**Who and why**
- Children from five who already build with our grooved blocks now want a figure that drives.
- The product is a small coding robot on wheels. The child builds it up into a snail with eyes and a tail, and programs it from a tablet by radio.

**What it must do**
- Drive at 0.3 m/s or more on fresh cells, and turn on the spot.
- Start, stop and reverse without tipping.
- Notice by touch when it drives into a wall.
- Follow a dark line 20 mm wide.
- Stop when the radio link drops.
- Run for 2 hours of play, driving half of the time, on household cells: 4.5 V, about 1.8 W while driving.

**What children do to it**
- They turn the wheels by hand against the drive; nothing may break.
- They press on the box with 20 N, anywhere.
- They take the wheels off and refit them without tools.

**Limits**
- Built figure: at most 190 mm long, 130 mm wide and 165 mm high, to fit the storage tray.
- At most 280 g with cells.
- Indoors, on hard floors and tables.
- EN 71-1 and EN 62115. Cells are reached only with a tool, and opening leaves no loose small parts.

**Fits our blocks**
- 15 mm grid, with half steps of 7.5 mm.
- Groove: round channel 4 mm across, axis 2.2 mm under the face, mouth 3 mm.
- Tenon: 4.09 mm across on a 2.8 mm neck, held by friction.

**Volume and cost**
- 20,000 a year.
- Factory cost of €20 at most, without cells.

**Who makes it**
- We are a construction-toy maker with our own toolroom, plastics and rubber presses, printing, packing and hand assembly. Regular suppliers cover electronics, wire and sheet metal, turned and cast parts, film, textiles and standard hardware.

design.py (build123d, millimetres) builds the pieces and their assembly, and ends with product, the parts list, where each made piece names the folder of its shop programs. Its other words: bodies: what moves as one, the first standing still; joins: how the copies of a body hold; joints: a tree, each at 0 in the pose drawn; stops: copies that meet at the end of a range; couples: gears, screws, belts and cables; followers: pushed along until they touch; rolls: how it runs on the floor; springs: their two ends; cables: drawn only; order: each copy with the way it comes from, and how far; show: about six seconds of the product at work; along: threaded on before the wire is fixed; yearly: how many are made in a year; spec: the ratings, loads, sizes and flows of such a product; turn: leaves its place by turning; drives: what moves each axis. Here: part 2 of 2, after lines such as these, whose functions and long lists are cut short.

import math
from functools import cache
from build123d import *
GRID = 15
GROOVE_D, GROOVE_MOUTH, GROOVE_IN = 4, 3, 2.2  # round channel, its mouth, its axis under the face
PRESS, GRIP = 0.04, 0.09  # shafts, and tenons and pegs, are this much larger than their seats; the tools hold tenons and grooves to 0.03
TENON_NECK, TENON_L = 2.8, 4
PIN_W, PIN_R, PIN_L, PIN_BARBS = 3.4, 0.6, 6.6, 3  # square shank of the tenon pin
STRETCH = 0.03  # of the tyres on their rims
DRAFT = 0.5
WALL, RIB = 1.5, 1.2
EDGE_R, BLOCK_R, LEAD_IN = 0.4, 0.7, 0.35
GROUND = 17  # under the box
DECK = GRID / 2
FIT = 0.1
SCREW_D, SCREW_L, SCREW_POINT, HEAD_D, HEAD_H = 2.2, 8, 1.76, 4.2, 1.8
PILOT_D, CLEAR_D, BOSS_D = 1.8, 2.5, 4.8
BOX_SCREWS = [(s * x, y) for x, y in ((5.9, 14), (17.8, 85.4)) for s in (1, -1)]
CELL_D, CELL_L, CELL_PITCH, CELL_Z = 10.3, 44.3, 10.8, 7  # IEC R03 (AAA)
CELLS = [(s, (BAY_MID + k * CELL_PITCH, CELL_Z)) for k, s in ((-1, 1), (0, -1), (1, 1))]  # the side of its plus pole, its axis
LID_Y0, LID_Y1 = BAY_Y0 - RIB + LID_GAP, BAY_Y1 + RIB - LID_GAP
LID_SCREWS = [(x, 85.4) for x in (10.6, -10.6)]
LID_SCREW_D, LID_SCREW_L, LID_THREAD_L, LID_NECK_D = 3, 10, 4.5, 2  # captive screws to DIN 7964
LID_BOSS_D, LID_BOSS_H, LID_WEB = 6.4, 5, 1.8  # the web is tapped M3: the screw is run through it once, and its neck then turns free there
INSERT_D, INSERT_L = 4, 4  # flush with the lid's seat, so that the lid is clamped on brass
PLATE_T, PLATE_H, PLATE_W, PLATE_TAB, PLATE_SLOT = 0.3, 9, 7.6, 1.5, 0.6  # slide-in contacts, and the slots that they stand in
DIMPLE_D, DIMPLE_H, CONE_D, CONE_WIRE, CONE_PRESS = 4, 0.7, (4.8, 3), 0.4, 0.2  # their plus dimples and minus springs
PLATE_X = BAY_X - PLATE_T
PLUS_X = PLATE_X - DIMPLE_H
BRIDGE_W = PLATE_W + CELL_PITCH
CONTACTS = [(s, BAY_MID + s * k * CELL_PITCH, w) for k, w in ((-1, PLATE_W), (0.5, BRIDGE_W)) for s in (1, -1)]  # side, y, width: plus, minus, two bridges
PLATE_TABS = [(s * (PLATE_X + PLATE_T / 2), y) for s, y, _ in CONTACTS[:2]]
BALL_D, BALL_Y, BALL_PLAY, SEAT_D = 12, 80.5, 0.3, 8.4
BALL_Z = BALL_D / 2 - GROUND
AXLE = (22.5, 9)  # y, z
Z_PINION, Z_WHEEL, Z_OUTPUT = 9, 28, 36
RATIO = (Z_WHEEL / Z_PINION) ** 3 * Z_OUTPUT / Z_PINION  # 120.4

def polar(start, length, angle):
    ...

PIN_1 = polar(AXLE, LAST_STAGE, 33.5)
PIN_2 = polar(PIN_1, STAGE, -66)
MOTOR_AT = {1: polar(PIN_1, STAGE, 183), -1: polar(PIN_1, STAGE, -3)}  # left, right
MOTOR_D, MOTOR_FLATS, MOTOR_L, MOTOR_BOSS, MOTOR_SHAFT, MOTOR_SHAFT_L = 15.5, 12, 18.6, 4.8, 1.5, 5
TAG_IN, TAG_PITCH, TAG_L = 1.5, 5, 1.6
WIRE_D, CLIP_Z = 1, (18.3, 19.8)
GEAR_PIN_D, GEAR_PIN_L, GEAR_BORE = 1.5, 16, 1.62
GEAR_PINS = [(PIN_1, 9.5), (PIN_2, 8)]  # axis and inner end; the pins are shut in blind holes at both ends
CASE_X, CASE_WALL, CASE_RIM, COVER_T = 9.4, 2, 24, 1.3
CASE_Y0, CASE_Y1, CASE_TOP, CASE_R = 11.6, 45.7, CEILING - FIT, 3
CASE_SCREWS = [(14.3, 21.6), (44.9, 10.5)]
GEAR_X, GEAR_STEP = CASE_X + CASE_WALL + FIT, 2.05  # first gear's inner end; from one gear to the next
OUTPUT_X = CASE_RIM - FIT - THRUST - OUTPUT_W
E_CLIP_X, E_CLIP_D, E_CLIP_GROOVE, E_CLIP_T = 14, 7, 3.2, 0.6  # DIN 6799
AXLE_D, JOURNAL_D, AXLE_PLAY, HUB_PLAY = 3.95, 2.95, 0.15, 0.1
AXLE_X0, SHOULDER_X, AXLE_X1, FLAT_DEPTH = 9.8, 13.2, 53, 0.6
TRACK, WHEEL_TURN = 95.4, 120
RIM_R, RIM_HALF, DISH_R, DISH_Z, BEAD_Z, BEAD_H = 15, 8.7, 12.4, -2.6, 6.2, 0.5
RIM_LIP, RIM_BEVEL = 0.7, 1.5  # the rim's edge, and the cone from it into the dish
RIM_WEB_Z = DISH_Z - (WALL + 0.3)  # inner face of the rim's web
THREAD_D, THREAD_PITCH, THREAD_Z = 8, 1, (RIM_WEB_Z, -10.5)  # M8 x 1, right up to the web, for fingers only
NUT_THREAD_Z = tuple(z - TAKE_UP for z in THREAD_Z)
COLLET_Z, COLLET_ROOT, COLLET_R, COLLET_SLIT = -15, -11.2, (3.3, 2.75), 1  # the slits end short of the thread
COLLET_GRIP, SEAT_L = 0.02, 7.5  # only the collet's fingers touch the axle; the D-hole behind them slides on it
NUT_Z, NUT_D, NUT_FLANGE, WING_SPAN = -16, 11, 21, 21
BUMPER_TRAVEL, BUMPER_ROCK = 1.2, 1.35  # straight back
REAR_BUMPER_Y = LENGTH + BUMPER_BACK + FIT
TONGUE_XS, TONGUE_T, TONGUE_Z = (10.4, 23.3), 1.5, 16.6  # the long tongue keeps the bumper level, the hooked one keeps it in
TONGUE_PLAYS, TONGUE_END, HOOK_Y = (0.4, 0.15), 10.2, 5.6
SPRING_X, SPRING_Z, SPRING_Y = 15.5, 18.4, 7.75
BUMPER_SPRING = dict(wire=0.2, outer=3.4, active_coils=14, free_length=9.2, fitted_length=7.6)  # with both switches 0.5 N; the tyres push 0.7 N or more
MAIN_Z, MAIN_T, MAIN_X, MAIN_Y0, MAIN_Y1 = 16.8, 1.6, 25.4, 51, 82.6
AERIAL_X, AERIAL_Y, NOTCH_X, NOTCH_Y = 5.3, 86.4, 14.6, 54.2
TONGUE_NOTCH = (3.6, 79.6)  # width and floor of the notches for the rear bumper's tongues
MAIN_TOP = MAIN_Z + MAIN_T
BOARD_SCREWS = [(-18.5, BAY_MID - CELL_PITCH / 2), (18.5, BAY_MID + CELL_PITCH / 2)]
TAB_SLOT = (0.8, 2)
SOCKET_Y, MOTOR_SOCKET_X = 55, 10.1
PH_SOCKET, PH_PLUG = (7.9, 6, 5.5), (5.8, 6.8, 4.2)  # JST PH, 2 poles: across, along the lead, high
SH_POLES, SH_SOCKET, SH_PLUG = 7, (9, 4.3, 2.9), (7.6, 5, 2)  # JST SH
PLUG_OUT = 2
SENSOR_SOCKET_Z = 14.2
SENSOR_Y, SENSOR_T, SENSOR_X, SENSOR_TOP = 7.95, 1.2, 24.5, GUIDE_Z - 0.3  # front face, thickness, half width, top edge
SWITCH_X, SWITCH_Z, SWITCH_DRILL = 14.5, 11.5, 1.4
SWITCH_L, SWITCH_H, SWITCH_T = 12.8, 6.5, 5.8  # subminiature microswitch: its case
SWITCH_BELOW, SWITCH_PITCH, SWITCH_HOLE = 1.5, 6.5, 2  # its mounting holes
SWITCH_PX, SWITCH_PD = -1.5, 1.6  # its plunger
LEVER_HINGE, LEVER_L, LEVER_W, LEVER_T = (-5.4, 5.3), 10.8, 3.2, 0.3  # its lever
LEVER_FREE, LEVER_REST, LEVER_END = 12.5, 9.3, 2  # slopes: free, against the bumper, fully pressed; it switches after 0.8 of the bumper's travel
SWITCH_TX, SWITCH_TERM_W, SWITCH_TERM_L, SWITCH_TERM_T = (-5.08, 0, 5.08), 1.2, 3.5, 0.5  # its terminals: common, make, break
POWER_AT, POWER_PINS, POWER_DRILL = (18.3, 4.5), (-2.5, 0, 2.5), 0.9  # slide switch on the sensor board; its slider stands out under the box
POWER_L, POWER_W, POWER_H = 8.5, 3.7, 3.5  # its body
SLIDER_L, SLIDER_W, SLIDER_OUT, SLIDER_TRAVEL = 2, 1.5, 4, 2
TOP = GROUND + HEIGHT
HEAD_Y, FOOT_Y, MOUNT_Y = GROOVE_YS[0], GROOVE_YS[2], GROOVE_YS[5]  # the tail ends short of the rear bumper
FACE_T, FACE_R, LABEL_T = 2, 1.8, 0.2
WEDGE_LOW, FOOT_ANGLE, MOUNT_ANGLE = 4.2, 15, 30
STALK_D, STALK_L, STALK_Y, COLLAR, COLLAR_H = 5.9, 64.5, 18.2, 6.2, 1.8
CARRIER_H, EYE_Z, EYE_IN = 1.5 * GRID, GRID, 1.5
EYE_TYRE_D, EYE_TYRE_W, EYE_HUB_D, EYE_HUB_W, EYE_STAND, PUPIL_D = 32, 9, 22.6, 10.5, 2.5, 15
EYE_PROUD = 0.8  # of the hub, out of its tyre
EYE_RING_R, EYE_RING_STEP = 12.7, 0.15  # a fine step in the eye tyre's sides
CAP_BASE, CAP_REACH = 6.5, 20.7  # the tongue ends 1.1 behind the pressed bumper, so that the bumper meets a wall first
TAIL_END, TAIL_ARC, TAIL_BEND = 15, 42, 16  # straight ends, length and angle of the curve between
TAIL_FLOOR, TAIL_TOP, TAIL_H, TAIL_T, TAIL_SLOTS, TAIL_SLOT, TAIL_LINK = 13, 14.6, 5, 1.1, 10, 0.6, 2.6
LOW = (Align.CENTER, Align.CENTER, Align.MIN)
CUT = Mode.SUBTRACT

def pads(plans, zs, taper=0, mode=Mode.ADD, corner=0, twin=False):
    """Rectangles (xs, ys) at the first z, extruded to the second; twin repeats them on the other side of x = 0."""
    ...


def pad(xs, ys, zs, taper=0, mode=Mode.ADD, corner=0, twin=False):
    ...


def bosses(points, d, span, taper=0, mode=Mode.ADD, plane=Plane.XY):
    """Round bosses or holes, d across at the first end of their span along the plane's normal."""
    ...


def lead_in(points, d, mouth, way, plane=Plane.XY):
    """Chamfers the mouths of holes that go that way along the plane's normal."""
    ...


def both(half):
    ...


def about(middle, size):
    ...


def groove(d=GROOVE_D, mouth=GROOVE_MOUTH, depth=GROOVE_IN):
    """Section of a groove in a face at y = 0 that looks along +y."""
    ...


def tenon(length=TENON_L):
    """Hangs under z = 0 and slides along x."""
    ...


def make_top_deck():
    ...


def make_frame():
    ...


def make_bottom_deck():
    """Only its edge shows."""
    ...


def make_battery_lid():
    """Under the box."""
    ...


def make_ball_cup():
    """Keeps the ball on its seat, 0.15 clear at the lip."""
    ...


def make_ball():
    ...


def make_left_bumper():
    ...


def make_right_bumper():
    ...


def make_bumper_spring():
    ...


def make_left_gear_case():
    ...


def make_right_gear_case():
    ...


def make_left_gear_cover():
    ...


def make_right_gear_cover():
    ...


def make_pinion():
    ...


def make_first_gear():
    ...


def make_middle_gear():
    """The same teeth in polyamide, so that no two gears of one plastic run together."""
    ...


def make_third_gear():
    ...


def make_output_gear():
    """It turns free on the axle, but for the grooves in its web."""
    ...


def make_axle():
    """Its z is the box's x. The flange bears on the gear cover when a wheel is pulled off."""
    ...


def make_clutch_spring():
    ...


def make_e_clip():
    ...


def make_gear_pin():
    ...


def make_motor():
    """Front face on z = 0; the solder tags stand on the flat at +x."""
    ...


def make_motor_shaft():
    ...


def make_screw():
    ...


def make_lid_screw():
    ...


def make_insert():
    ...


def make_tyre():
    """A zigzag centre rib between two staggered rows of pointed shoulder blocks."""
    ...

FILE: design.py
def make_rim():
    web, seat, hub_top = RIM_WEB_Z, RIM_R, 0.5
    with BuildPart() as rim:
        with BuildSketch(Plane.XZ) as section:
            Polygon((0, COLLET_Z), (COLLET_R[1], COLLET_Z), (COLLET_R[0], COLLET_ROOT), (THREAD_D / 2, THREAD_Z[1]), (THREAD_D / 2, web),
                    (DISH_R, web), (DISH_R + 0.4, -RIM_HALF), (seat, -RIM_HALF), (seat, -BEAD_Z), (seat + BEAD_H, BEAD_H - BEAD_Z), (seat + BEAD_H + FIT, 0),
                    (seat + BEAD_H, BEAD_Z - BEAD_H), (seat, BEAD_Z), (seat, RIM_HALF), (seat - RIM_LIP, RIM_HALF), (DISH_R, RIM_HALF - RIM_BEVEL), (DISH_R - 0.3, DISH_Z),
                    (3.6, DISH_Z), (3.5, hub_top), (0, hub_top), align=None)
            fillet(section.vertices().group_by(Axis.Y)[-1], EDGE_R)
            fillet(section.vertices().sort_by_distance((DISH_R - 0.3, DISH_Z, 0))[0], 1.5)
        revolve(axis=Axis.Z)
        bosses([(0, 0)], AXLE_D - COLLET_GRIP, (COLLET_Z, COLLET_ROOT), mode=CUT)  # collet
        lead_in([(0, 0)], AXLE_D - FIT, COLLET_Z, 1)
        with BuildSketch(Plane.XY.offset(COLLET_ROOT + SEAT_L)) as d_hole:  # on the axle's flat
            Circle((AXLE_D + HUB_PLAY) / 2)
            with Locations((0, (AXLE_D + HUB_PLAY) / 2 - FLAT_DEPTH)):
                Rectangle(AXLE_D, AXLE_D, align=(Align.CENTER, Align.MIN), mode=CUT)
        extrude(d_hole.sketch, amount=-SEAT_L, mode=CUT)
        extrude(d_hole.sketch, amount=SEAT_L, taper=-DRAFT, mode=CUT)
        with BuildSketch(Plane.XY.offset(COLLET_Z)):
            Rectangle(THREAD_D + 1, COLLET_SLIT, rotation=45)
            Rectangle(THREAD_D + 1, COLLET_SLIT, rotation=-45)
        extrude(amount=COLLET_ROOT - COLLET_Z, mode=CUT)
    return rim.part


def make_wing_nut():
    """Its cone closes the collet as it is screwed toward the rim."""
    back, cone_top = THREAD_Z[1], NUT_THREAD_Z[1] - 1
    slope = (COLLET_R[0] - COLLET_R[1]) / (COLLET_ROOT - COLLET_Z)
    cone = lambda z: COLLET_R[1] + slope * (z - COLLET_Z)
    with BuildPart() as nut:
        with BuildSketch(Plane.XZ):
            Polygon((THREAD_D / 2, NUT_THREAD_Z[0]), (THREAD_D / 2, NUT_THREAD_Z[1]), (cone(cone_top), cone_top), (cone(NUT_Z), NUT_Z), (NUT_D / 2 - 0.8, NUT_Z),
                    (NUT_D / 2, back - 0.4), (NUT_FLANGE / 2 - 3, back - 0.4), (NUT_FLANGE / 2 - 3, back), (NUT_FLANGE / 2 - 1.5, back), (NUT_FLANGE / 2 - 1.5, back + 0.4),
                    (NUT_FLANGE / 2, back + 0.4), (NUT_FLANGE / 2, back + 1.6), (NUT_D / 2 + FIT, back + 1.6), (NUT_D / 2, NUT_THREAD_Z[0]), align=None)
        revolve(axis=Axis.Z)
        with BuildSketch(Plane.YZ) as wings:
            for s in (1, -1):
                Polygon((s * 4.3, back + 1), (s * 4.3, NUT_Z), (s * (WING_SPAN / 2 - 1.5), NUT_Z + 0.8), (s * (WING_SPAN / 2 - 0.3), back + 1), align=None)
            fillet(wings.vertices().group_by(Axis.Y)[1], 1.2)
        extrude(amount=0.9, both=True)
    return nut.part


# ================================================================ electrics
def make_cell():
    with BuildPart() as cell:
        Cylinder(CELL_D / 2, CELL_L - 1.2, align=LOW)
        chamfer(cell.edges().filter_by(GeomType.CIRCLE), 0.4)
        bosses([(0, 0)], 3.7, (CELL_L - 1.2, CELL_L))
    return cell.part


def contact(width, dimples=(), springs=(), tab=False):
    """A slide-in contact, its face on z = 0. Barbs lanced from its edges bite into the slot; the conical springs are riveted on."""
    fitted = PLATE_X + PLUS_X - CELL_L + CONE_PRESS
    base, top = (d / 2 for d in CONE_D)
    with BuildPart() as spring:
        with BuildSketch(Plane.XZ):
            Polygon((base, 0), (top, fitted), (top - CONE_WIRE, fitted), (base - CONE_WIRE, 0), align=None)
        revolve(axis=Axis.Z)
    with BuildPart() as plate:
        with BuildSketch() as outline:
            Rectangle(width, PLATE_H)
            if tab:
                Rectangle(PLATE_TAB, MAIN_TOP + 1 - CELL_Z, align=(Align.CENTER, Align.MIN))
            fillet(outline.vertices().filter_by(lambda v: abs(v.X) > PLATE_TAB), 0.5)
        extrude(amount=-PLATE_T)
        bosses([(x, 0) for x in both(width / 2 + FIT + PRESS / 2 - 0.5)], 1, (-PLATE_T - 0.07, PLATE_SLOT - PLATE_T - 0.03))  # barbs
        for x in dimples:
            bosses([(x, 0)], DIMPLE_D, (0, DIMPLE_H), 45)
        for x in springs:
            add(Pos(x, 0, 0) * spring.part)
    return plate.part


def make_plus_contact():
    return contact(PLATE_W, dimples=[0], tab=True)


def make_minus_contact():
    return contact(PLATE_W, springs=[0], tab=True)


def make_bridge_contact():
    return contact(BRIDGE_W, dimples=[CELL_PITCH / 2], springs=[-CELL_PITCH / 2])


TONGUE_GAP = about(TONGUE_XS[0], TONGUE_NOTCH[0])
MAIN_HALF = [(NOTCH_X, NOTCH_Y), (NOTCH_X, MAIN_Y0), (MAIN_X, MAIN_Y0), (MAIN_X, MAIN_Y1),
             (TONGUE_GAP[1], MAIN_Y1), (TONGUE_GAP[1], TONGUE_NOTCH[1]), (TONGUE_GAP[0], TONGUE_NOTCH[1]), (TONGUE_GAP[0], MAIN_Y1),
             (AERIAL_X, MAIN_Y1), (AERIAL_X, AERIAL_Y)]
MAIN_OUTLINE = MAIN_HALF + [(-x, y) for x, y in MAIN_HALF[::-1]]
SENSOR_OUTLINE = [(-SENSOR_X, WALL), (SENSOR_X, WALL), (SENSOR_X, SENSOR_TOP), (-SENSOR_X, SENSOR_TOP)]
BOARD_R = 0.5


def make_main_board():
    with BuildPart() as board:
        with BuildSketch() as outline:
            Polygon(*MAIN_OUTLINE, align=None)
            fillet(outline.vertices(), BOARD_R)
            with Locations(*BOARD_SCREWS):
                Circle(CLEAR_D / 2, mode=CUT)
            with Locations(*PLATE_TABS):
                SlotOverall(TAB_SLOT[1], TAB_SLOT[0], rotation=90, mode=CUT)
        extrude(amount=MAIN_T)
    return board.part


def make_sensor_board():
    """Its y is the box's z; the parts stand on the side toward the bumpers."""
    with BuildPart() as board:
        with BuildSketch() as outline:
            Polygon(*SENSOR_OUTLINE, align=None)
            fillet(outline.vertices(), BOARD_R)
            with Locations(*[(s * SWITCH_X + x, SWITCH_Z) for x in SWITCH_TX for s in (1, -1)]):
                Circle(SWITCH_DRILL / 2, mode=CUT)
            with Locations(*[(POWER_AT[0] + x, POWER_AT[1]) for x in POWER_PINS]):
                Circle(POWER_DRILL / 2, mode=CUT)
        extrude(amount=SENSOR_T)
    return board.part


def make_switch_case():
    top = SWITCH_H - SWITCH_BELOW
    with BuildPart() as case:
        with Locations((0, top - SWITCH_H / 2, SWITCH_T / 2)):
            Box(SWITCH_L, SWITCH_H, SWITCH_T)
        chamfer(case.edges().filter_by(Axis.Z), 0.4)
        with Locations((-SWITCH_PITCH / 2, 0, SWITCH_T / 2), (SWITCH_PITCH / 2, 0, SWITCH_T / 2)):
            Cylinder(SWITCH_HOLE / 2, SWITCH_T, mode=Mode.SUBTRACT)
        with Locations((SWITCH_PX, top - 1.4, SWITCH_T / 2)):
            Box(SWITCH_PD + 0.9, 2.8, SWITCH_PD + 0.1, mode=Mode.SUBTRACT)  # the plunger's guide
        with Locations((*LEVER_HINGE, SWITCH_T / 2)):
            Cylinder(0.65, LEVER_W + 0.2, mode=Mode.SUBTRACT)  # groove for the lever's hinge
        with BuildSketch(Plane.XY.offset(SWITCH_T - 1.2)):
            with Locations((0, top - SWITCH_H / 2)):
                Rectangle(SWITCH_L, SWITCH_H)
                Rectangle(SWITCH_L - 0.4, SWITCH_H - 0.4, mode=Mode.SUBTRACT)
        extrude(amount=0.15, mode=Mode.SUBTRACT)  # joint of case and cover
    return case.part


def make_switch_lever():
    under = LEVER_HINGE[1] + (SWITCH_PX - LEVER_HINGE[0]) * math.tan(math.radians(LEVER_REST)) - 0.1
    foot = SWITCH_H - SWITCH_BELOW - 1
    with BuildPart() as lever:
        with Locations(Location((*LEVER_HINGE, SWITCH_T / 2), (0, 0, LEVER_REST))):
            Cylinder(0.6, LEVER_W)  # rolled end, the hinge
            Box(LEVER_L, LEVER_T, LEVER_W, align=(Align.MIN, Align.CENTER, Align.CENTER))
        with Locations(Location((SWITCH_PX, (under + foot) / 2, SWITCH_T / 2), (90, 0, 0))):
            Cylinder(SWITCH_PD / 2, under - foot)  # the plunger, which follows the lever
    return lever.part


def make_switch_terminals():
    with BuildPart() as tabs:
        with Locations(*[(x, -SWITCH_BELOW - SWITCH_TERM_L / 2, SWITCH_T / 2) for x in SWITCH_TX]):
            Box(SWITCH_TERM_T, SWITCH_TERM_L, SWITCH_TERM_W)
    return tabs.part


def make_power_switch():
    """It lies on z = 0, its slider toward -y."""
    with BuildPart() as body:
        with Locations(Location((0, 0, POWER_W / 2), (90, 0, 0))):
            Box(POWER_L - 0.4, POWER_W - 0.4, POWER_H)  # base
            with Locations((0, 0, 0.4)):
                Box(POWER_L, POWER_W, POWER_H - 0.8)  # steel frame folded round it
            with Locations((0, 0, POWER_H / 2)):
                Box(SLIDER_L + SLIDER_TRAVEL + 0.2, SLIDER_W + 0.2, 2, mode=CUT)
        with Locations(*[(x, 0, -1.2) for x in POWER_PINS]):
            Box(0.6, 0.4, 4)
    return body.part


def make_power_slider():
    """At "off"."""
    with BuildPart() as slider:
        with Locations(Location((-SLIDER_TRAVEL / 2, 0.95 - POWER_H / 2, POWER_W / 2), (90, 0, 0))):
            Box(SLIDER_L, SLIDER_W, SLIDER_OUT + 0.95, align=LOW)
    return slider.part


def socket(outer, inner):
    """Lies on z = 0, its mouth at y = 0 toward -y, with a keyway in its roof."""
    with BuildPart() as body:
        pad(about(0, outer[0]), (0, outer[1]), (0, outer[2]))
        pad(about(0, inner[0]), (0, inner[1] - PLUG_OUT), about(outer[2] / 2, inner[2]), mode=CUT)
        pad(about(0, 1.6), (0, inner[1] - PLUG_OUT), (outer[2] / 2, outer[2]), mode=CUT)
    return body.part


def plug(outer, inner):
    with BuildPart() as body:
        pad(about(0, inner[0] + PRESS), (-PLUG_OUT, inner[1] - PLUG_OUT), about(outer[2] / 2, inner[2] + PRESS))
        pad(about(0, 1.4), (-PLUG_OUT, inner[1] - PLUG_OUT), (outer[2] / 2, outer[2] - FIT))
    return body.part


def make_motor_socket():
    return socket(PH_SOCKET, PH_PLUG)


def make_motor_plug():
    return plug(PH_SOCKET, PH_PLUG)


def make_sensor_socket():
    return socket(SH_SOCKET, SH_PLUG)


def make_sensor_plug():
    return plug(SH_SOCKET, SH_PLUG)


# ================================================================ figure
def make_tenon_pin():
    """Its barbed shank is pressed into a block."""
    crest, pitch = about(0, PIN_W + GRIP), PIN_L / PIN_BARBS
    with BuildPart() as pin:
        for k in range(PIN_BARBS):
            pad(crest, crest, (k * pitch, (k + 1) * pitch), corner=PIN_R + GRIP / 2)
            chamfer(pin.edges().group_by(Axis.Z)[-1], 0.3)
        add(tenon(TENON_L + 0.6))
    return pin.part


def make_head_block():
    corner = GRID / 2 - 2.8
    with BuildPart() as block:
        Box(2 * GRID, GRID, GRID, align=LOW)
        fillet(block.edges(), BLOCK_R)
        with BuildSketch():
            for s in (1, -1):
                with Locations((-GRID / 2, s * GRID / 2), (GRID / 2, s * GRID / 2)):
                    add(groove(), rotation=90 - 90 * s)
                with Locations((s * GRID, 0)):
                    add(groove(), rotation=-90 * s)
        extrude(amount=GRID, mode=CUT)
        with BuildSketch(Plane.YZ):
            with Locations((0, GRID)):
                add(groove())
        extrude(amount=GRID, both=True, mode=CUT)
        under_groove = GRID - GROOVE_IN - GROOVE_D / 2 - WALL  # cored from below
        pads([(about(x, PIN_W), about(0, PIN_W)) for x in both(GRID / 2)], (0, GRID / 2), mode=CUT, corner=PIN_R)
        pad(both(4), both(1.9), (0, under_groove), DRAFT, CUT)
        for s in (1, -1):
            pad(both(4), (s * 3.3, s * (GRID / 2 - WALL)), (0, GRID - WALL), DRAFT, CUT)
            bosses([(s * (GRID / 2 + corner), y) for y in both(corner)], 2.8, (0, GRID - WALL), DRAFT, CUT)
    return block.part


def make_nose_block():
    corner = GRID / 2 - 2.8
    with BuildPart() as block:
        Box(GRID, GRID, GRID, align=LOW)
        fillet(block.edges(), BLOCK_R)
        with BuildSketch():
            with PolarLocations(GRID / 2, 4):
                add(groove(), rotation=-90)
            RectangleRounded(PIN_W, PIN_W, PIN_R)  # for a tenon pin at each end
        extrude(amount=GRID, mode=CUT)
        bosses([(x, y) for x in both(corner) for y in both(corner)], 2.8, (0, GRID - WALL), DRAFT, CUT)
    return block.part


def make_face_plate():
    with BuildPart() as plate:
        with BuildSketch(Plane.XZ):
            RectangleRounded(2 * GRID, GRID, FACE_R)
        extrude(amount=FACE_T)
        with Locations(*[Pos(x, 0, 0) * Rot(0, 90, 0) * Rot(90, 0, 0) for x in both(GRID / 2)]):
            add(tenon())
    return plate.part


def make_mouth_label():
    with BuildPart() as label:
        with BuildSketch():
            RectangleRounded(2 * GRID - 0.2, GRID - 0.2, FACE_R)
        extrude(amount=LABEL_T)
    return label.part


def make_cap():
    """A curved tongue on a grooved base; the groove's mouth lies at the origin."""
    b, tip = CAP_BASE / 2, -CAP_REACH
    with BuildPart() as cap:
        with BuildSketch(Plane.YZ) as side:
            with BuildLine():
                Polyline((-4.7, 10.5), (-4.2, 9.1), (-3.2, 9.1), (-2.8, 9.7), (-1.1, 9.7), (-1.1, 5.9), (-b, 5.9), (-b, 0), (b, 0), (b, 6), (0.6, 6), (0.6, 9.7), (b, 9.7), (b, GRID), (0.5, GRID + 0.2))
                ThreePointArc((0.5, GRID + 0.2), (-1.4, 14.9), (-3, 13.9))
                ThreePointArc((-3, 13.9), (-4.9, 12.5), (-7.2, 11.6))
                Line((-7.2, 11.6), (tip + 4.4, 7.7))
                ThreePointArc((tip + 4.4, 7.7), (tip + 1.5, 5.5), (tip + 0.3, 2.1))
                Polyline((tip + 0.3, 2.1), (tip, -2.2), (tip + WALL, -2.3), (tip + WALL + 0.3, 2))
                ThreePointArc((tip + WALL + 0.3, 2), (tip + 2.7, 4.6), (tip + 5, 6.3))
                Line((tip + 5, 6.3), (-4.7, 10.5))
            make_face()
            add(groove(), rotation=180, mode=CUT)
            with BuildSketch(mode=CUT) as window:
                Polygon((-4.2, 10.9), (2, 10.9), (2, 14), (-0.5, 14), align=None)
                fillet(window.vertices(), 0.6)
        extrude(amount=GRID / 2, both=True)
    return cap.part


def wedge_corners(angle):
    """An angle block from the side: its base lies about the origin, its low end at -x."""
    low = polar((-GRID / 2, 0), WEDGE_LOW, 90 + angle / 2)
    return [(-GRID / 2, 0), (GRID / 2, 0), polar(low, GRID, angle), low]


def wedge_seat(angle):
    return polar(wedge_corners(angle)[-1], GRID / 2, angle)


@cache
def wedge_outline(angle):
    with BuildSketch() as side:
        Polygon(*wedge_corners(angle), align=None)
        fillet(side.vertices(), 0.3)
        with Locations(Location(wedge_seat(angle), angle)):
            add(groove(), mode=CUT)
    return side.sketch


def make_stalk_foot():
    with BuildPart() as foot:
        extrude(Plane.XZ * wedge_outline(FOOT_ANGLE), amount=GRID / 2, both=True)
        for s in (1, -1):  # cored from both ends
            pad((3, 5.6), (s * 0.8, s * GRID), (WALL, 5.8), mode=CUT)
        add(tenon(2 * TENON_L))
    return foot.part


MOUNT_POCKETS = [((-6, 6), (3, 5.6), 6.5), ((-6, 6), (-6.2, -3.6), 3.8)]  # x, y and depth of the core holes under the tail mount


def make_tail_mount():
    axis = polar(wedge_seat(MOUNT_ANGLE), GROOVE_IN, MOUNT_ANGLE - 90)
    with BuildPart() as mount:
        with BuildSketch(Plane.YZ):
            add(wedge_outline(MOUNT_ANGLE))
            with Locations((axis[0], axis[1] - 2)):
                SlotOverall(4.4, 1.8, rotation=90, mode=CUT)  # lets the groove spring
        extrude(amount=GRID / 2, both=True)
        for xs, ys, depth in MOUNT_POCKETS:
            pad(xs, ys, (0, depth), 2, CUT)
        add(tenon(2 * TENON_L))
    return mount.part


def make_stalk():
    with BuildPart() as stalk:
        bosses([(0, 0)], STALK_D, (0, STALK_L))
        for z in (0, STALK_L - COLLAR_H):
            pad(about(0, COLLAR), about(0, COLLAR), (z, z + COLLAR_H), corner=EDGE_R)
        with BuildSketch(Plane.XZ.offset(-STALK_D / 2)):  # flutes in the back keep the walls thin
            with Locations((0, STALK_L / 2)):
                with GridLocations(0, GRID, 1, 4):
                    SlotOverall(GRID - RIB, 2.2, rotation=90)
        extrude(amount=STALK_D - 2, taper=1, mode=CUT)
        with Locations(Rot(0, 0, 90), Pos(0, 0, STALK_L) * Rot(180, 0, 0)):
            add(tenon(COLLAR - 1))
    return stalk.part


def make_eye_carrier():
    half = GRID / 2
    with BuildPart() as carrier:
        with BuildSketch(Plane.YZ) as side:
            with BuildLine():
                Polyline((-half, CARRIER_H), (-half, 0), (half, 0), (half, half))
                RadiusArc((half, half), (-half, CARRIER_H), -GRID)
            make_face()
            fillet(side.vertices().group_by(Axis.X)[0], EDGE_R)
            add(groove(), rotation=180, mode=CUT)
            with Locations((-half, EYE_Z)):
                add(groove(), rotation=90, mode=CUT)
            with Locations((half, 4.6)):
                add(groove(), rotation=-90, mode=CUT)
        extrude(amount=half, both=True)
        for s in (1, -1):
            with BuildSketch(Plane.YZ.offset(s * 0.8)):
                with Locations((-4.3, 5.2)):
                    Circle(1.8)
                with Locations((0.3, 7.4)):
                    RectangleRounded(3, 3.4, 0.4)
                with Locations((0.9, 13.6)):
                    RectangleRounded(5.6, 3.4, 0.4)
                with Locations((-4, 10)):
                    RectangleRounded(3.6, 2.6, 0.4)
                with Locations((-2.4, 18.5), (4.5, 9.5)):
                    Circle(1.3)
            extrude(amount=s * half, mode=CUT)
    return carrier.part


def make_eye_hub():
    """Back on z = 0; its boss stands it off the carrier."""
    with BuildPart() as hub:
        Cylinder(EYE_HUB_D / 2, EYE_HUB_W, align=LOW)
        fillet(hub.edges().filter_by(GeomType.CIRCLE).sort_by(Axis.Z)[-1], 1)
        chamfer(hub.edges().filter_by(GeomType.CIRCLE).sort_by(Axis.Z)[0], 0.5)
        bosses([(0, 0)], EYE_HUB_D - 3.6, (0, EYE_HUB_W - 1.8), 1, CUT)  # cored from behind
        bosses([(0, 0)], GROOVE_D + 3.4, (EYE_HUB_W - 1, -EYE_STAND), 1)
        pad(about(0, PIN_W), about(0, PIN_W), (-EYE_STAND, EYE_HUB_W), mode=CUT, corner=PIN_R)
    return hub.part


def make_eye_tyre():
    with BuildPart() as tyre:
        with BuildSketch(Plane.XZ) as section:
            with Locations((EYE_TYRE_D / 2, 0)):
                Rectangle((EYE_TYRE_D - EYE_HUB_D * (1 - STRETCH)) / 2, EYE_TYRE_W, align=(Align.MAX, Align.CENTER))
            fillet(section.vertices().group_by(Axis.X)[-1], 1)
            with Locations(*[(EYE_RING_R, z) for z in both(EYE_TYRE_W / 2)]):
                Rectangle(EYE_RING_R, 2 * EYE_RING_STEP, align=(Align.MAX, Align.CENTER), mode=CUT)
            fillet(section.vertices().group_by(Axis.X)[0], 0.5)
        revolve(axis=Axis.Z)
    return tyre.part


def make_pupil_label():
    with BuildPart() as label:
        Cylinder(PUPIL_D / 2, LABEL_T, align=LOW)
    return label.part


def tail_path(past=0):
    """Along the underside, from the root; the chord lies along +y."""
    lean, radius = TAIL_BEND / 2, TAIL_ARC / math.radians(TAIL_BEND)
    with BuildLine(Plane.YZ) as path:
        start = polar((0, 0), TAIL_END, lean)
        end = (start[0] + 2 * radius * math.sin(math.radians(lean)), start[1])
        Line(polar((0, 0), -past, lean), start)
        RadiusArc(start, end, radius)
        Line(end, polar(end, TAIL_END + past, -lean))
    return path.wire()


def tail_sweep(corners, past=0):
    """A section that is symmetric about x = 0, along the tail."""
    root = Pos(0, *polar((0, 0), -past, TAIL_BEND / 2)) * Rot(TAIL_BEND / 2, 0, 0)
    with BuildPart() as body:
        with BuildSketch(Plane(root * Plane.XZ.location)):
            Polygon(*corners, *[(-x, z) for x, z in corners[::-1]], align=None)
        sweep(path=tail_path(past))
    return body.part


TAIL_CHANNEL = [(TAIL_FLOOR / 2 - TAIL_T - 0.2, TAIL_T), (TAIL_TOP / 2 - TAIL_T + 0.2, TAIL_H)]
TAIL_TENON = Rot(TAIL_BEND / 2, 0, 0) * Pos(0, GRID / 2, 0)


def tail_slots():
    """Plans of the slots, which come from either side in turn."""
    path = tail_path()
    places = [path.position_at((TAIL_END + TAIL_ARC * k / (TAIL_SLOTS - 1)) / path.length).Y for k in range(TAIL_SLOTS)]
    return [(((-1) ** k * TAIL_TOP / 2, (-1) ** k * (TAIL_LINK - TAIL_FLOOR / 2)), about(y, TAIL_SLOT)) for k, y in enumerate(places)]

def make_tail():
    """A channel that its slots make springy."""
    with BuildPart() as tail:
        add(tail_sweep([(TAIL_FLOOR / 2, 0), (TAIL_TOP / 2, TAIL_H), *TAIL_CHANNEL[::-1]], past=2))
        pad(both(GRID), (0, tail_path().end_point().Y), (-1, GRID), DRAFT, Mode.INTERSECT)
        pads([((xs[0] * 2, xs[1]), ys) for xs, ys in tail_slots()], (0, GRID), -DRAFT, CUT)
        with Locations(TAIL_TENON):
            add(tenon(2 * TENON_L))
    return tail.part


# ================================================================ places
BOX = Pos(0, 0, GROUND)


def outward(side, x, at, turn=0):
    """A piece's z points outward on that side, from x; turn is the angle of its x from the box's +y toward +z."""
    return BOX * Pos(side * x, *at) * Rot(turn, 0, 0) * Plane((0, 0, 0), (0, 1, 0), (side, 0, 0)).location


def meshed(at, turn, teeth, other_at, other_teeth):
    """The turn of the other gear that lays one of its gaps on a tooth."""
    line = math.degrees(math.atan2(other_at[1] - at[1], other_at[0] - at[0]))
    return line + 180 + (180 - (turn - line) * teeth) / other_teeth


THIRD_TURN = meshed(AXLE, WHEEL_TURN, Z_OUTPUT, PIN_1, Z_PINION)
MIDDLE_TURN = meshed(PIN_1, THIRD_TURN, Z_WHEEL, PIN_2, Z_PINION)
FIRST_TURN = meshed(PIN_2, MIDDLE_TURN, Z_WHEEL, PIN_1, Z_PINION)
SIDES = {"left": 1, "right": -1}
REAR = BOX * Pos(0, REAR_BUMPER_Y, 0) * Rot(0, 0, 180)
SENSOR = BOX * Pos(0, SENSOR_Y + SENSOR_T, 0) * Rot(90, 0, 0)
SWITCHES = [BOX * Pos(s * SWITCH_X, SENSOR_Y - SWITCH_BELOW, SWITCH_Z) * Rot(180, 90 - 90 * s, 0) * Pos(0, 0, -SWITCH_T / 2) for s in (1, -1)]
POWER = SENSOR * Pos(*POWER_AT, SENSOR_T)
MOTOR_SOCKETS = [BOX * Pos(-s * MOTOR_SOCKET_X, SOCKET_Y, MAIN_TOP) for s in (1, -1)]
SENSOR_SOCKETS = [BOX * Pos(0, SOCKET_Y, MAIN_TOP), SENSOR * Pos(0, SENSOR_SOCKET_Z, SENSOR_T) * Rot(0, 0, 180)]
PLATES = [outward(-s, -PLATE_X, (y, CELL_Z)) for s, y, _ in CONTACTS]
E_CLIPS = [outward(s, E_CLIP_X, AXLE, WHEEL_TURN) for s in (1, -1)]
HEAD = Pos(0, HEAD_Y, TOP)
FEET = [Pos(s * GRID / 2, FOOT_Y, TOP) * Rot(0, 0, 90 + 90 * s) for s in (1, -1)]
STALKS = [Pos(s * (GRID / 2 - wedge_seat(FOOT_ANGLE)[0]), STALK_Y, TOP + wedge_seat(FOOT_ANGLE)[1]) * Rot(0, s * FOOT_ANGLE, 0) for s in (1, -1)]
CARRIERS = [stalk * Pos(0, 0, STALK_L) for stalk in STALKS]
EYE_PINS = [carrier * Pos(-s * EYE_IN, -GRID / 2, EYE_Z) * Rot(90, 0, 0) for carrier, s in zip(CARRIERS, (1, -1))]
EYES = [pin * Pos(0, 0, EYE_STAND) for pin in EYE_PINS]
MOUNT = Pos(0, MOUNT_Y, TOP)
TAIL = MOUNT * Pos(0, *wedge_corners(MOUNT_ANGLE)[-1]) * Rot(MOUNT_ANGLE - TAIL_BEND / 2, 0, 0)
UPSIDE_DOWN = Rot(180, 0, 0)

if __name__ == "__main__":
    left_bumper, right_bumper, screw, tenon_pin = make_left_bumper(), make_right_bumper(), make_screw(), make_tenon_pin()

    def copies(piece, places):
        return [place * piece for place in places]

    def each_side(piece, x, at, turn=0):
        return copies(piece, [outward(s, x, at, turn) for s in (1, -1)])

    motors = [outward(s, MOTOR_L / 2, MOTOR_AT[s], 90 - 90 * s) for s in (1, -1)]
    assembly = Compound(children=[
        BOX * make_bottom_deck(),  # Bottom deck-1
        BOX * make_frame(),  # Frame-1
        BOX * make_top_deck(),  # Top deck-1
        BOX * make_battery_lid(),  # Battery lid-1
        BOX * Pos(0, BALL_Y, 0) * make_ball_cup(),  # Ball cup-1
        BOX * Pos(0, BALL_Y, BALL_Z) * make_ball(),  # Ball-1
        *copies(left_bumper, [BOX, REAR]),  # Left bumper
        *copies(right_bumper, [BOX, REAR]),  # Right bumper
        *copies(make_bumper_spring(), [BOX * Pos(s * SPRING_X, SPRING_Y, SPRING_Z) * Rot(90, 0, 0) for s in (1, -1)]),  # Bumper spring
        BOX * make_left_gear_case(),  # Left gear case-1
        BOX * make_right_gear_case(),  # Right gear case-1
        BOX * make_left_gear_cover(),  # Left gear cover-1
        BOX * make_right_gear_cover(),  # Right gear cover-1
        *copies(make_motor(), motors),  # Motor
        *copies(make_motor_shaft(), motors),  # Motor shaft
        *copies(make_pinion(), [outward(s, GEAR_X + FIT, MOTOR_AT[s], meshed(PIN_1, FIRST_TURN, Z_WHEEL, MOTOR_AT[s], Z_PINION)) for s in (1, -1)]),  # Pinion
        *each_side(make_first_gear(), GEAR_X, PIN_1, FIRST_TURN),  # First gear
        *each_side(make_middle_gear(), GEAR_X + GEAR_STEP, PIN_2, MIDDLE_TURN),  # Middle gear
        *each_side(make_third_gear(), GEAR_X + 2 * GEAR_STEP, PIN_1, THIRD_TURN),  # Third gear
        *each_side(make_output_gear(), OUTPUT_X, AXLE, WHEEL_TURN),  # Output gear
        *each_side(make_clutch_spring(), E_CLIP_X + E_CLIP_T, AXLE),  # Clutch spring
        *copies(make_e_clip(), E_CLIPS),  # E-clip
        *copies(make_gear_pin(), [outward(s, x, at) for at, x in GEAR_PINS for s in (1, -1)]),  # Gear pin
        *each_side(make_axle(), 0, AXLE, WHEEL_TURN),  # Axle
        *each_side(make_rim(), TRACK / 2, AXLE, WHEEL_TURN),  # Rim
        *each_side(make_wing_nut(), TRACK / 2, AXLE, WHEEL_TURN),  # Wing nut
        *each_side(make_tyre(), TRACK / 2, AXLE),  # Tyre
        *copies(screw, [outward(s, CASE_RIM + COVER_T, at) for at in CASE_SCREWS for s in (1, -1)]),  # Screw
        *copies(screw, [BOX * Pos(*at, MAIN_TOP) for at in BOARD_SCREWS]),  # Screw
        *copies(screw, [BOX * Pos(*at, DECK - WALL) * UPSIDE_DOWN for at in BOX_SCREWS]),  # Screw
        *copies(make_lid_screw(), [BOX * Pos(*at, -LID_BOSS_H) * UPSIDE_DOWN for at in LID_SCREWS]),  # Lid screw
        *copies(make_insert(), [BOX * Pos(*at, WALL) * UPSIDE_DOWN for at in LID_SCREWS]),  # Insert
        BOX * Pos(0, 0, MAIN_Z) * make_main_board(),  # Main board-1
        SENSOR * make_sensor_board(),  # Sensor board-1
        *copies(make_switch_case(), SWITCHES),  # Bumper switch
        *copies(make_switch_lever(), SWITCHES),  # Bumper switch lever
        *copies(make_switch_terminals(), SWITCHES),  # Bumper switch terminals
        POWER * make_power_switch(),  # Power switch-1
        POWER * make_power_slider(),  # Power switch slider-1
        *copies(make_motor_socket(), MOTOR_SOCKETS),  # Motor socket
        *copies(make_motor_plug(), MOTOR_SOCKETS),  # Motor plug
        *copies(make_sensor_socket(), SENSOR_SOCKETS),  # Sensor socket
        *copies(make_sensor_plug(), SENSOR_SOCKETS),  # Sensor plug
        PLATES[0] * Rot(0, 0, 180) * make_plus_contact(),  # Plus contact-1
        PLATES[1] * make_minus_contact(),  # Minus contact-1
        *copies(make_bridge_contact(), PLATES[2:]),  # Bridge contact
        *copies(make_cell(), [outward(s, PLUS_X - CELL_L, at) for s, at in CELLS]),  # Cell
        HEAD * make_head_block(),  # Head block-1
        HEAD * Pos(0, 0, GRID) * make_nose_block(),  # Nose block-1
        HEAD * Pos(0, 0, 2 * GRID) * make_cap(),  # Cap-1
        HEAD * Pos(0, -GRID / 2, GRID / 2) * make_face_plate(),  # Face plate-1
        HEAD * Pos(0, -GRID / 2 - FACE_T, GRID / 2) * Rot(90, 0, 0) * make_mouth_label(),  # Mouth label-1
        *copies(tenon_pin, [HEAD * Pos(x, 0, 0) for x in both(GRID / 2)]),  # Tenon pin
        *copies(tenon_pin, [HEAD * Pos(0, 0, GRID), HEAD * Pos(0, 0, 2 * GRID) * UPSIDE_DOWN, *EYE_PINS]),  # Tenon pin
        *copies(make_stalk_foot(), FEET),  # Stalk foot
        *copies(make_stalk(), STALKS),  # Stalk
        *copies(make_eye_carrier(), CARRIERS),  # Eye carrier
        *copies(make_eye_hub(), EYES),  # Eye hub
        *copies(make_eye_tyre(), [eye * Pos(0, 0, EYE_HUB_W - EYE_PROUD - EYE_TYRE_W / 2) for eye in EYES]),  # Eye tyre
        *copies(make_pupil_label(), [eye * Pos(0, 0, EYE_HUB_W) for eye in EYES]),  # Pupil label
        MOUNT * make_tail_mount(),  # Tail mount-1
        TAIL * make_tail(),  # Tail-1
    ])

# ================================================================ product
RED, YELLOW, GREEN, BLUE = "#c8102e plastic", "#f5b800 plastic", "#5fd153 plastic", "#0a6ad9 plastic"
BLACK, WHITE, GREY = "black plastic", "white plastic", "light grey plastic"
MOTOR = "brushed DC motor size 030, 4.5 V, 18000 rpm, stall 0.0026 N m at 1.25 A, knurled shaft, with 100 nF suppressor and 0.4 A PTC"
MICROSWITCH = "subminiature microswitch with lever 12.8 x 6.5 x 5.8, light action 0.15 N, 0.1 A 30 V, PCB"
SLIDE_SWITCH = "slide switch SPDT, 8.5 x 3.7, 2 mm travel, lever 4, right angle"
CONTACT, CONTACT_SPRING = "slide-in battery contact for AAA cells, nickel-plated steel", "riveted conical spring, 6.5 free, 4 N at 2.9"


def made(name, material, finish, **more):
    return {name: {"folder": name.lower().replace(" ", "_"), "material": material, "finish": finish, **more}}


def bought(name, kind, material, finish, grams, **more):
    return {name: {"bought": kind, "material": material, "finish": finish, "grams": grams, **more}}


def collet_thread(male):
    start, end = THREAD_Z if male else NUT_THREAD_Z
    return [{"male": male, "d": THREAD_D, "pitch": THREAD_PITCH, "from": [0, 0, start], "to": [0, 0, end]}]


def lid_thread(male, at, start, end):
    return {"male": male, "d": LID_SCREW_D, "pitch": 0.5, "from": [*at, start], "to": [*at, end]}


def spot(place, *offset):
    return [round(v, 3) for v in (place * Pos(*offset or (0, 0, 0))).position]


def heading(place, *way):
    return [round(b - a, 4) for a, b in zip(place.position, (place * Pos(*way)).position)]


def put(names, way, travel, **more):
    return {"put": [names] if isinstance(names, str) else names, "from": list(way), "travel": travel, **more}


def group(name, first, *steps):
    return {"group": name, "steps": [{"put": [first] if isinstance(first, str) else first}, *steps]}


def numbered(piece, *numbers):
    return [f"{piece}-{n}" for n in numbers]


UP, DOWN, FRONT, BACK, LEFT, RIGHT = (0, 0, 1), (0, 0, -1), (0, -1, 0), (0, 1, 0), (1, 0, 0), (-1, 0, 0)
# The rear bumper is trim: it has no springs or switches, and hangs in its guides with 0.15 of play
contacts = ["Plus contact-1", "Minus contact-1", *numbered("Bridge contact", 1, 2)]
bodies = {"chassis": ["Bottom deck-1"], "ball": ["Ball-1"], "slider": ["Power switch slider-1"], "bumper": ["Left bumper-1", "Right bumper-1"]}
joints = [
    {"name": "castor", "type": "ball", "on": "chassis", "moves": "ball", "at": spot(BOX, 0, BALL_Y, BALL_Z), "axis": UP},
    {"name": "power", "type": "slide", "on": "chassis", "moves": "slider", "at": spot(POWER, 0, 0, POWER_W / 2), "axis": LEFT, "range": [0, SLIDER_TRAVEL],
     "holds_by": ["Power switch slider-1", "Power switch-1"]},
    # A hit in the middle presses both switches; one at a side rocks the bumper on its far hook and presses the near switch.
    {"name": "bumper", "type": "turn-slide", "on": "chassis", "moves": "bumper", "at": spot(BOX, 0, HOOK_Y, SPRING_Z), "axis": BACK, "about": UP,
     "range": {"slide": [0, BUMPER_TRAVEL], "turn": list(both(BUMPER_ROCK))}, "after": {"bumper.slide": BUMPER_TRAVEL / 2}},
]
stops = [{"joint": "bumper.slide", "at": at, "between": ["Left bumper-1", "Frame-1"]} for at in (0, BUMPER_TRAVEL)]
# "glue" is solvent cement between pieces of ABS, and the labels' own adhesive
# "press" of a tenon in a groove is a friction fit that a child slides in and out; the tyres are stretched on
# "press" of a gear pin only keeps it upright until the cover shuts it in
# "press" of a contact is its barbs; the plugs pull out; the inserts are heat-set
# "press" of a rim is its four slit fingers alone: the wing nut squeezes them onto the axle, and with the nut slack they give, and the wheel slides off
joins = [
    ["Left gear case-1", "Right gear case-1", "press"], ["Ball cup-1", "Battery lid-1", "glue"], *[[f"Left bumper-{n}", f"Right bumper-{n}", "glue"] for n in (1, 2)],
    ["Power switch-1", "Sensor board-1", "solder"], ["Sensor socket-1", "Main board-1", "solder"], ["Sensor socket-2", "Sensor board-1", "solder"],
    *[[plate, "Bottom deck-1", "press"] for plate in contacts], *[[plate, "Main board-1", "solder"] for plate in contacts[:2]],
    *[[pin, piece, "press"] for pin in numbered("Tenon pin", 1, 2) for piece in ("Head block-1", "Top deck-1")],
    ["Tenon pin-3", "Nose block-1", "press"], ["Tenon pin-3", "Head block-1", "press"], ["Tenon pin-4", "Nose block-1", "press"], ["Tenon pin-4", "Cap-1", "press"],
    ["Face plate-1", "Head block-1", "press"], ["Mouth label-1", "Face plate-1", "glue"], ["Tail mount-1", "Top deck-1", "press"], ["Tail-1", "Tail mount-1", "press"],
]
couples, drives, followers, springs, cables = [], [], [], [], []
axles, gearing, wheels, eyes = [], [], [], []  # steps of the order

for n, (name, s) in enumerate(SIDES.items(), 1):
    out, case, bumper = (s, 0, 0), f"{name.title()} gear case-1", f"{name.title()} bumper-1"
    train = [  # body, its copies (the gear first), its axis, teeth of the wheel that it drives
        (f"{name} wheel", [f"{piece}-{n}" for piece in ("Output gear", "Axle", "Clutch spring", "E-clip", "Rim", "Wing nut", "Tyre")], AXLE, None),
        (f"{name} third gear", [f"Third gear-{n}"], PIN_1, Z_OUTPUT),
        (f"{name} middle gear", [f"Middle gear-{n}"], PIN_2, Z_WHEEL),
        (f"{name} first gear", [f"First gear-{n}"], PIN_1, Z_WHEEL),
        (f"{name} rotor", [f"Pinion-{n}", f"Motor shaft-{n}"], MOTOR_AT[s], Z_WHEEL),
    ]
    for body, members, at, _ in train:
        bodies[body] = members
        joints.append({"name": body, "type": "hinge", "on": "chassis", "moves": body, "at": spot(BOX, s * CASE_RIM, *at), "axis": LEFT})
    for slow, fast in zip(train, train[1:]):
        couples.append({"follows": fast[0], "drive": slow[0], "ratio": -fast[3] / Z_PINION, "between": [fast[1][0], slow[1][0]]})
    # Peak and speed: through the gears, at the 4.15 V that the diode leaves. Rated: what the motor's PTC holds. The tyre slips on the floor at 0.024 N m.
    drives.append({"joint": f"{name} wheel", "by": [f"Motor-{n}", f"Motor shaft-{n}"], "rated": 0.04, "peak": 0.16, "speed": round(18000 * 4.15 / 4.5 * 6 / RATIO), "brake": False})

    bodies[f"{name} lever"] = [f"Bumper switch lever-{n}"]
    joints.append({"name": f"{name} switch", "type": "hinge", "on": "chassis", "moves": f"{name} lever", "at": spot(SWITCHES[n - 1], *LEVER_HINGE, SWITCH_T / 2),
                   "axis": heading(SWITCHES[n - 1], *DOWN), "range": [round(LEVER_REST - slope, 1) for slope in (LEVER_FREE, LEVER_END)]})
    followers.append({"joint": f"{name} switch", "between": [f"Bumper switch lever-{n}", bumper], "toward": -1})
    springs.append({"copy": f"Bumper spring-{n}", "from": ["chassis", spot(BOX, s * SPRING_X, SPRING_Y, SPRING_Z)],
                    "to": ["bumper", spot(BOX, s * SPRING_X, SPRING_Y - BUMPER_SPRING["fitted_length"], SPRING_Z)]})

    joins += [
        [f"Pinion-{n}", f"Motor shaft-{n}", "press"], [f"Gear pin-{n}", case, "press"], [f"Gear pin-{n + 2}", case, "press"],
        [f"Rim-{n}", f"Axle-{n}", "press"], [f"Tyre-{n}", f"Rim-{n}", "press"],
        [f"Insert-{n}", "Bottom deck-1", "press"],
        [f"Bumper switch terminals-{n}", "Sensor board-1", "solder"], [f"Motor socket-{n}", "Main board-1", "solder"],
        [f"Motor plug-{n}", f"Motor socket-{n}", "press"], [f"Sensor plug-{n}", f"Sensor socket-{n}", "press"],
        [f"Stalk foot-{n}", "Top deck-1", "press"], [f"Stalk-{n}", f"Stalk foot-{n}", "press"], [f"Eye carrier-{n}", f"Stalk-{n}", "press"],
        [f"Tenon pin-{n + 4}", f"Eye carrier-{n}", "press"], [f"Tenon pin-{n + 4}", f"Eye hub-{n}", "press"],
        [f"Eye tyre-{n}", f"Eye hub-{n}", "press"], [f"Pupil label-{n}", f"Eye hub-{n}", "glue"],
    ]
    axles.append(group(f"{name} axle", f"Axle-{n}", put(f"Output gear-{n}", (-s, 0, 0), 16), put(f"Clutch spring-{n}", (-s, 0, 0), 14),
                       put(f"E-clip-{n}", heading(E_CLIPS[n - 1], -1, 0, 0), 8)))
    gearing += [
        put(f"Pinion-{n}", out, 15), put(numbered("Gear pin", n, n + 2), out, 20), put(f"First gear-{n}", out, 16), put(f"Middle gear-{n}", out, 14),
        put(f"Third gear-{n}", out, 12), put(f"@{name} axle", out, 18), put(f"{name.title()} gear cover-1", out, 35), put(numbered("Screw", n, n + 2), out, 10),
    ]
    wheels += [
        group(f"{name} wheel", f"Rim-{n}", put(f"Tyre-{n}", out, 22), put(f"Wing nut-{n}", (-s, 0, 0), 12)),
        put(f"@{name} wheel", out, 25),
    ]
    along = heading(CARRIERS[n - 1], s, 0, 0)
    eyes += [
        put(f"Stalk foot-{n}", out, 32), put(f"Stalk-{n}", BACK, 18), put(f"Eye carrier-{n}", along, 14),
        group(f"{name} eye", f"Eye hub-{n}", put(f"Eye tyre-{n}", BACK, 15), put(f"Tenon pin-{n + 4}", BACK, 9), put(f"Pupil label-{n}", FRONT, 3)),
        put(f"@{name} eye", along, 28),
    ]

# Supply rails
#   VBAT  three AAA cells, 4.5 V, 2.6 A at most with both motors stalled: end contacts, Schottky diode (no current can flow into the cells), 1.1 A resettable fuse
#   VM    VBAT through the power transistor, whose gate only the slide switch pulls down: a DRV8837 bridge of 1.8 A for each motor.
#         A suppressor diode holds it near 7 V when a hand spins the wheels.
#   3V3   regulator for 16 V from VM, 60 mA: radio controller, status lamp, sensor board
# Leads
#   left and right motor   its bridge, 1.25 A at stall until the motor's PTC trips: two 26 AWG wires each, to a JST PH plug (2 A)
#   power switch, bumper switches, line sensor   the transistor's gate, two inputs, two analogue inputs, 3V3 and ground: seven-core flat cable with JST SH plugs
#   There are no brakes or encoders. The slide switch cuts the drives, whatever the controller does. The firmware stops the motors when the radio link
#   drops or VM sags, and ramps every start, stop and reversal at 2.5 m/s2 at most (0.25 g; it tips at 0.4 g), so that the tail stays down.
CORE_D, OVER_MOTORS = 0.7, 23.45
for s in (1, -1):
    tag_x, (motor_y, motor_z) = -s * (MOTOR_L / 2 - TAG_IN), MOTOR_AT[s]
    tag_y = motor_y + s * (MOTOR_FLATS / 2 + TAG_L)
    for finish, pole, lane in (("red plastic", 1, tag_x), (BLACK, -1, tag_x + 1.6 * s)):
        start = [((tag_x, tag_y, motor_z + pole * TAG_PITCH / 2), UP if pole > 0 else (0.5 * s, 0, 1))]
        way = [((lane, tag_y, OVER_MOTORS - 3.2), UP), ((lane, tag_y + 3.2, OVER_MOTORS), BACK), ((lane, CASE_Y1 - 0.5, OVER_MOTORS), BACK),
               ((-s * (MOTOR_SOCKET_X + pole), SOCKET_Y - PLUG_OUT, MAIN_TOP + PH_SOCKET[2] / 2), BACK)]
        cables.append({"d": WIRE_D, "finish": finish, "through": [["chassis", spot(BOX, *at), list(to)] for at, to in start + way]})
for core in range(SH_POLES):
    x, y = core - SH_POLES // 2, SENSOR_Y - SH_SOCKET[2] / 2
    way = [((x, y, SENSOR_SOCKET_Z + PLUG_OUT), UP), ((x, y, OVER_MOTORS - 4), UP), ((x, y + 4, OVER_MOTORS), BACK), ((x, CASE_Y1 - 1.5, OVER_MOTORS), BACK),
           ((x, SOCKET_Y - PLUG_OUT, MAIN_TOP + SH_SOCKET[2] / 2), BACK)]
    cables.append({"d": CORE_D, "finish": "grey plastic", "through": [["chassis", spot(BOX, *at), list(to)] for at, to in way]})

product = {
    "name": "Wheeled coding robot toy",
    "yearly": 20000,
    "pieces": {
        **made("Bottom deck", "ABS", RED), **made("Frame", "ABS", RED), **made("Top deck", "ABS", RED),
        **made("Battery lid", "ABS", RED, threads=[lid_thread(False, at, LID_WEB - LID_BOSS_H, -LID_BOSS_H) for at in LID_SCREWS]),
        **made("Ball cup", "ABS", RED),
        **made("Left bumper", "ABS", YELLOW), **made("Right bumper", "ABS", YELLOW), **made("Bumper spring", "spring steel", "blackened steel"),
        **made("Left gear case", "PA6", GREY), **made("Right gear case", "PA6", GREY),
        **made("Left gear cover", "PA6", GREY), **made("Right gear cover", "PA6", GREY),
        **made("Pinion", "PA6", WHITE), **made("First gear", "acetal (POM)", WHITE), **made("Middle gear", "PA6", WHITE),
        **made("Third gear", "acetal (POM)", WHITE), **made("Output gear", "PA6", WHITE),
        **made("Axle", "acetal (POM)", BLACK), **made("Clutch spring", "spring steel", "blackened steel"),
        **made("Rim", "PA6", YELLOW, threads=collet_thread(True)), **made("Wing nut", "PA6", YELLOW, threads=collet_thread(False)), **made("Tyre", "rubber EPDM", "black rubber"),
        **made("Main board", "FR4", "green plastic"), **made("Sensor board", "FR4", "green plastic"),
        **made("Head block", "PA6", RED), **made("Nose block", "PA6", RED), **made("Tenon pin", "PA6", RED), **made("Cap", "PA6", GREEN),
        **made("Face plate", "ABS", RED), **made("Mouth label", "PVC", "#62b562 plastic"),
        **made("Stalk foot", "PA6", RED), **made("Stalk", "PA6", BLACK), **made("Eye carrier", "PA6", RED),
        **made("Eye hub", "PA6", GREEN), **made("Eye tyre", "rubber EPDM", "black rubber"), **made("Pupil label", "PVC", BLACK),
        **made("Tail mount", "PA6", RED), **made("Tail", "PP", BLUE),
        "Screw": {"bought": f"TAPPING {SCREW_D}x{SCREW_L}"},
        **bought("Lid screw", f"captive pan head screw with reduced shank, DIN 7964, M{LID_SCREW_D} x {LID_SCREW_L}", "steel", "zinc steel", 0.75,
                 threads=[lid_thread(True, (0, 0), LID_THREAD_L - LID_SCREW_L, -LID_SCREW_L)]),
        "Insert": {"bought": f"INSERT M{LID_SCREW_D}x{INSERT_L}"},
        "E-clip": {"bought": f"DIN6799 {E_CLIP_GROOVE}"},
        "Ball": {"bought": f"BALL {BALL_D}"},
        "Gear pin": {"bought": f"ISO2338 {GEAR_PIN_D}x{GEAR_PIN_L}"},
        "Cell": {"bought": "CELL AAA", "grams": 11.5},
        **bought("Plus contact", f"{CONTACT}, dimple, solder tab", "steel", "nickel", 0.2),
        **bought("Minus contact", f"{CONTACT}, {CONTACT_SPRING}, solder tab", "steel", "nickel", 0.25, flexible=True),
        **bought("Bridge contact", f"{CONTACT}, double, dimple and {CONTACT_SPRING}", "steel", "nickel", 0.45, flexible=True),
        **bought("Motor", MOTOR, "steel", "zinc steel", 10.7), **bought("Motor shaft", MOTOR, "steel", "steel", 0.3),
        **bought("Bumper switch", MICROSWITCH, "pbt", BLACK, 0.45), **bought("Bumper switch lever", MICROSWITCH, "stainless steel 301", "stainless steel", 0.1),
        **bought("Bumper switch terminals", MICROSWITCH, "brass", "silver-plated", 0.066),
        **bought("Power switch", SLIDE_SWITCH, "zinc steel", "zinc steel", 0.24), **bought("Power switch slider", SLIDE_SWITCH, "pom", BLACK, 0.04),
        **bought("Motor socket", "board socket JST PH, 2 poles, side entry, 2 A", "PA6", WHITE, 0.3), **bought("Motor plug", "crimp plug JST PH, 2 poles, 2 A", "PA6", WHITE, 0.15),
        **bought("Sensor socket", f"board socket JST SH, {SH_POLES} poles, side entry, 1 A", "PA6", WHITE, 0.12),
        **bought("Sensor plug", f"crimp plug JST SH, {SH_POLES} poles, 1 A", "PA6", WHITE, 0.08),
    },
    "bodies": bodies,
    "joins": joins,
    "joints": joints,
    "stops": stops,
    "couples": couples,
    "followers": followers,
    "springs": springs,
    "drives": drives,
    "rolls": {"along": FRONT, "wheels": [["left wheel", "Tyre-1"], ["right wheel", "Tyre-2"], ["castor.tilt", "Ball-1"]]},
    "cables": cables,
    "order": [
        *axles,
        group("drive unit", "Left gear case-1", put(["Motor-1", "Motor shaft-1"], RIGHT, 30), put(["Motor-2", "Motor shaft-2"], RIGHT, 30), put("Right gear case-1", RIGHT, 25), *gearing),
        group("sensors", "Sensor board-1", *[put([f"Bumper switch{part}-{n}" for part in ("", " lever", " terminals")], FRONT, 6) for n in (1, 2)],
              put(["Power switch-1", "Power switch slider-1"], FRONT, 6), put("Sensor socket-2", FRONT, 5)),
        group("controller", "Main board-1", put([*numbered("Motor socket", 1, 2), "Sensor socket-1"], UP, 5)),
        group("lid", "Battery lid-1", put("Ball-1", DOWN, 14), put("Ball cup-1", DOWN, 20)),
        group("front bumper", "Left bumper-1", put("Right bumper-1", UP, 16)),
        group("rear bumper", "Left bumper-2", put("Right bumper-2", UP, 16)),
        {"put": ["Bottom deck-1"]}, put(numbered("Insert", 1, 2), DOWN, 10), put(contacts, DOWN, 22),
        put("@drive unit", UP, 25), put("@sensors", UP, 28), put("@controller", UP, 12), put(numbered("Screw", 5, 6), UP, 10),
        {"put": [*numbered("Motor plug", 1, 2), "Sensor plug-1"], "path": [[0, -5.2, 0], [0, 0, 10]]}, put("Sensor plug-2", UP, 6),
        put("Frame-1", UP, 20), put("@front bumper", UP, 18), put("@rear bumper", UP, 18), put(numbered("Bumper spring", 1, 2), UP, 8),
        put("Top deck-1", UP, 25), put(numbered("Screw", 7, 8, 9, 10), DOWN, 18),
        put(numbered("Cell", 1, 2, 3), DOWN, 16),  # minus end first, against its spring
        {"put": ["@lid"], "turn": {"at": spot(BOX, 0, LID_Y0, 0), "axis": LEFT, "angle": -12}, "path": [[0, 2.5, -0.5], [0, 0, -10]]},
        put(numbered("Lid screw", 1, 2), DOWN, 12),
        group("head", "Head block-1", put(numbered("Tenon pin", 1, 2), DOWN, 9), put("Face plate-1", UP, 17), put("Mouth label-1", FRONT, 3)),
        put("@head", LEFT, 48),
        group("nose", "Nose block-1", put("Tenon pin-3", DOWN, 9), put("Tenon pin-4", UP, 9)),
        put("@nose", LEFT, 25), put("Cap-1", LEFT, 17),
        *eyes,
        put("Tail mount-1", LEFT, 40), put("Tail-1", LEFT, 17),
        *wheels,
    ],
    "show": [
        {"move": {"power": SLIDER_TRAVEL}, "seconds": 0.3},
        {"move": {"roll": 300}, "seconds": 2},
        {"move": {"bumper.slide": BUMPER_TRAVEL}, "seconds": 0.3},
        {"move": {"roll": 100, "bumper.slide": 0}, "seconds": 1.5},
        {"move": {"roll": 250}, "seconds": 1.2},
        {"move": {"bumper.slide": BUMPER_TRAVEL / 2, "bumper.turn": BUMPER_ROCK}, "seconds": 0.2},
        {"move": {"roll": 180, "bumper.slide": 0, "bumper.turn": 0}, "seconds": 0.7},
    ],
    "spec": {"grams": 248, "volts": 4.5, "watts": 1.8, "run_hours": 2, "use": "toy"},
}
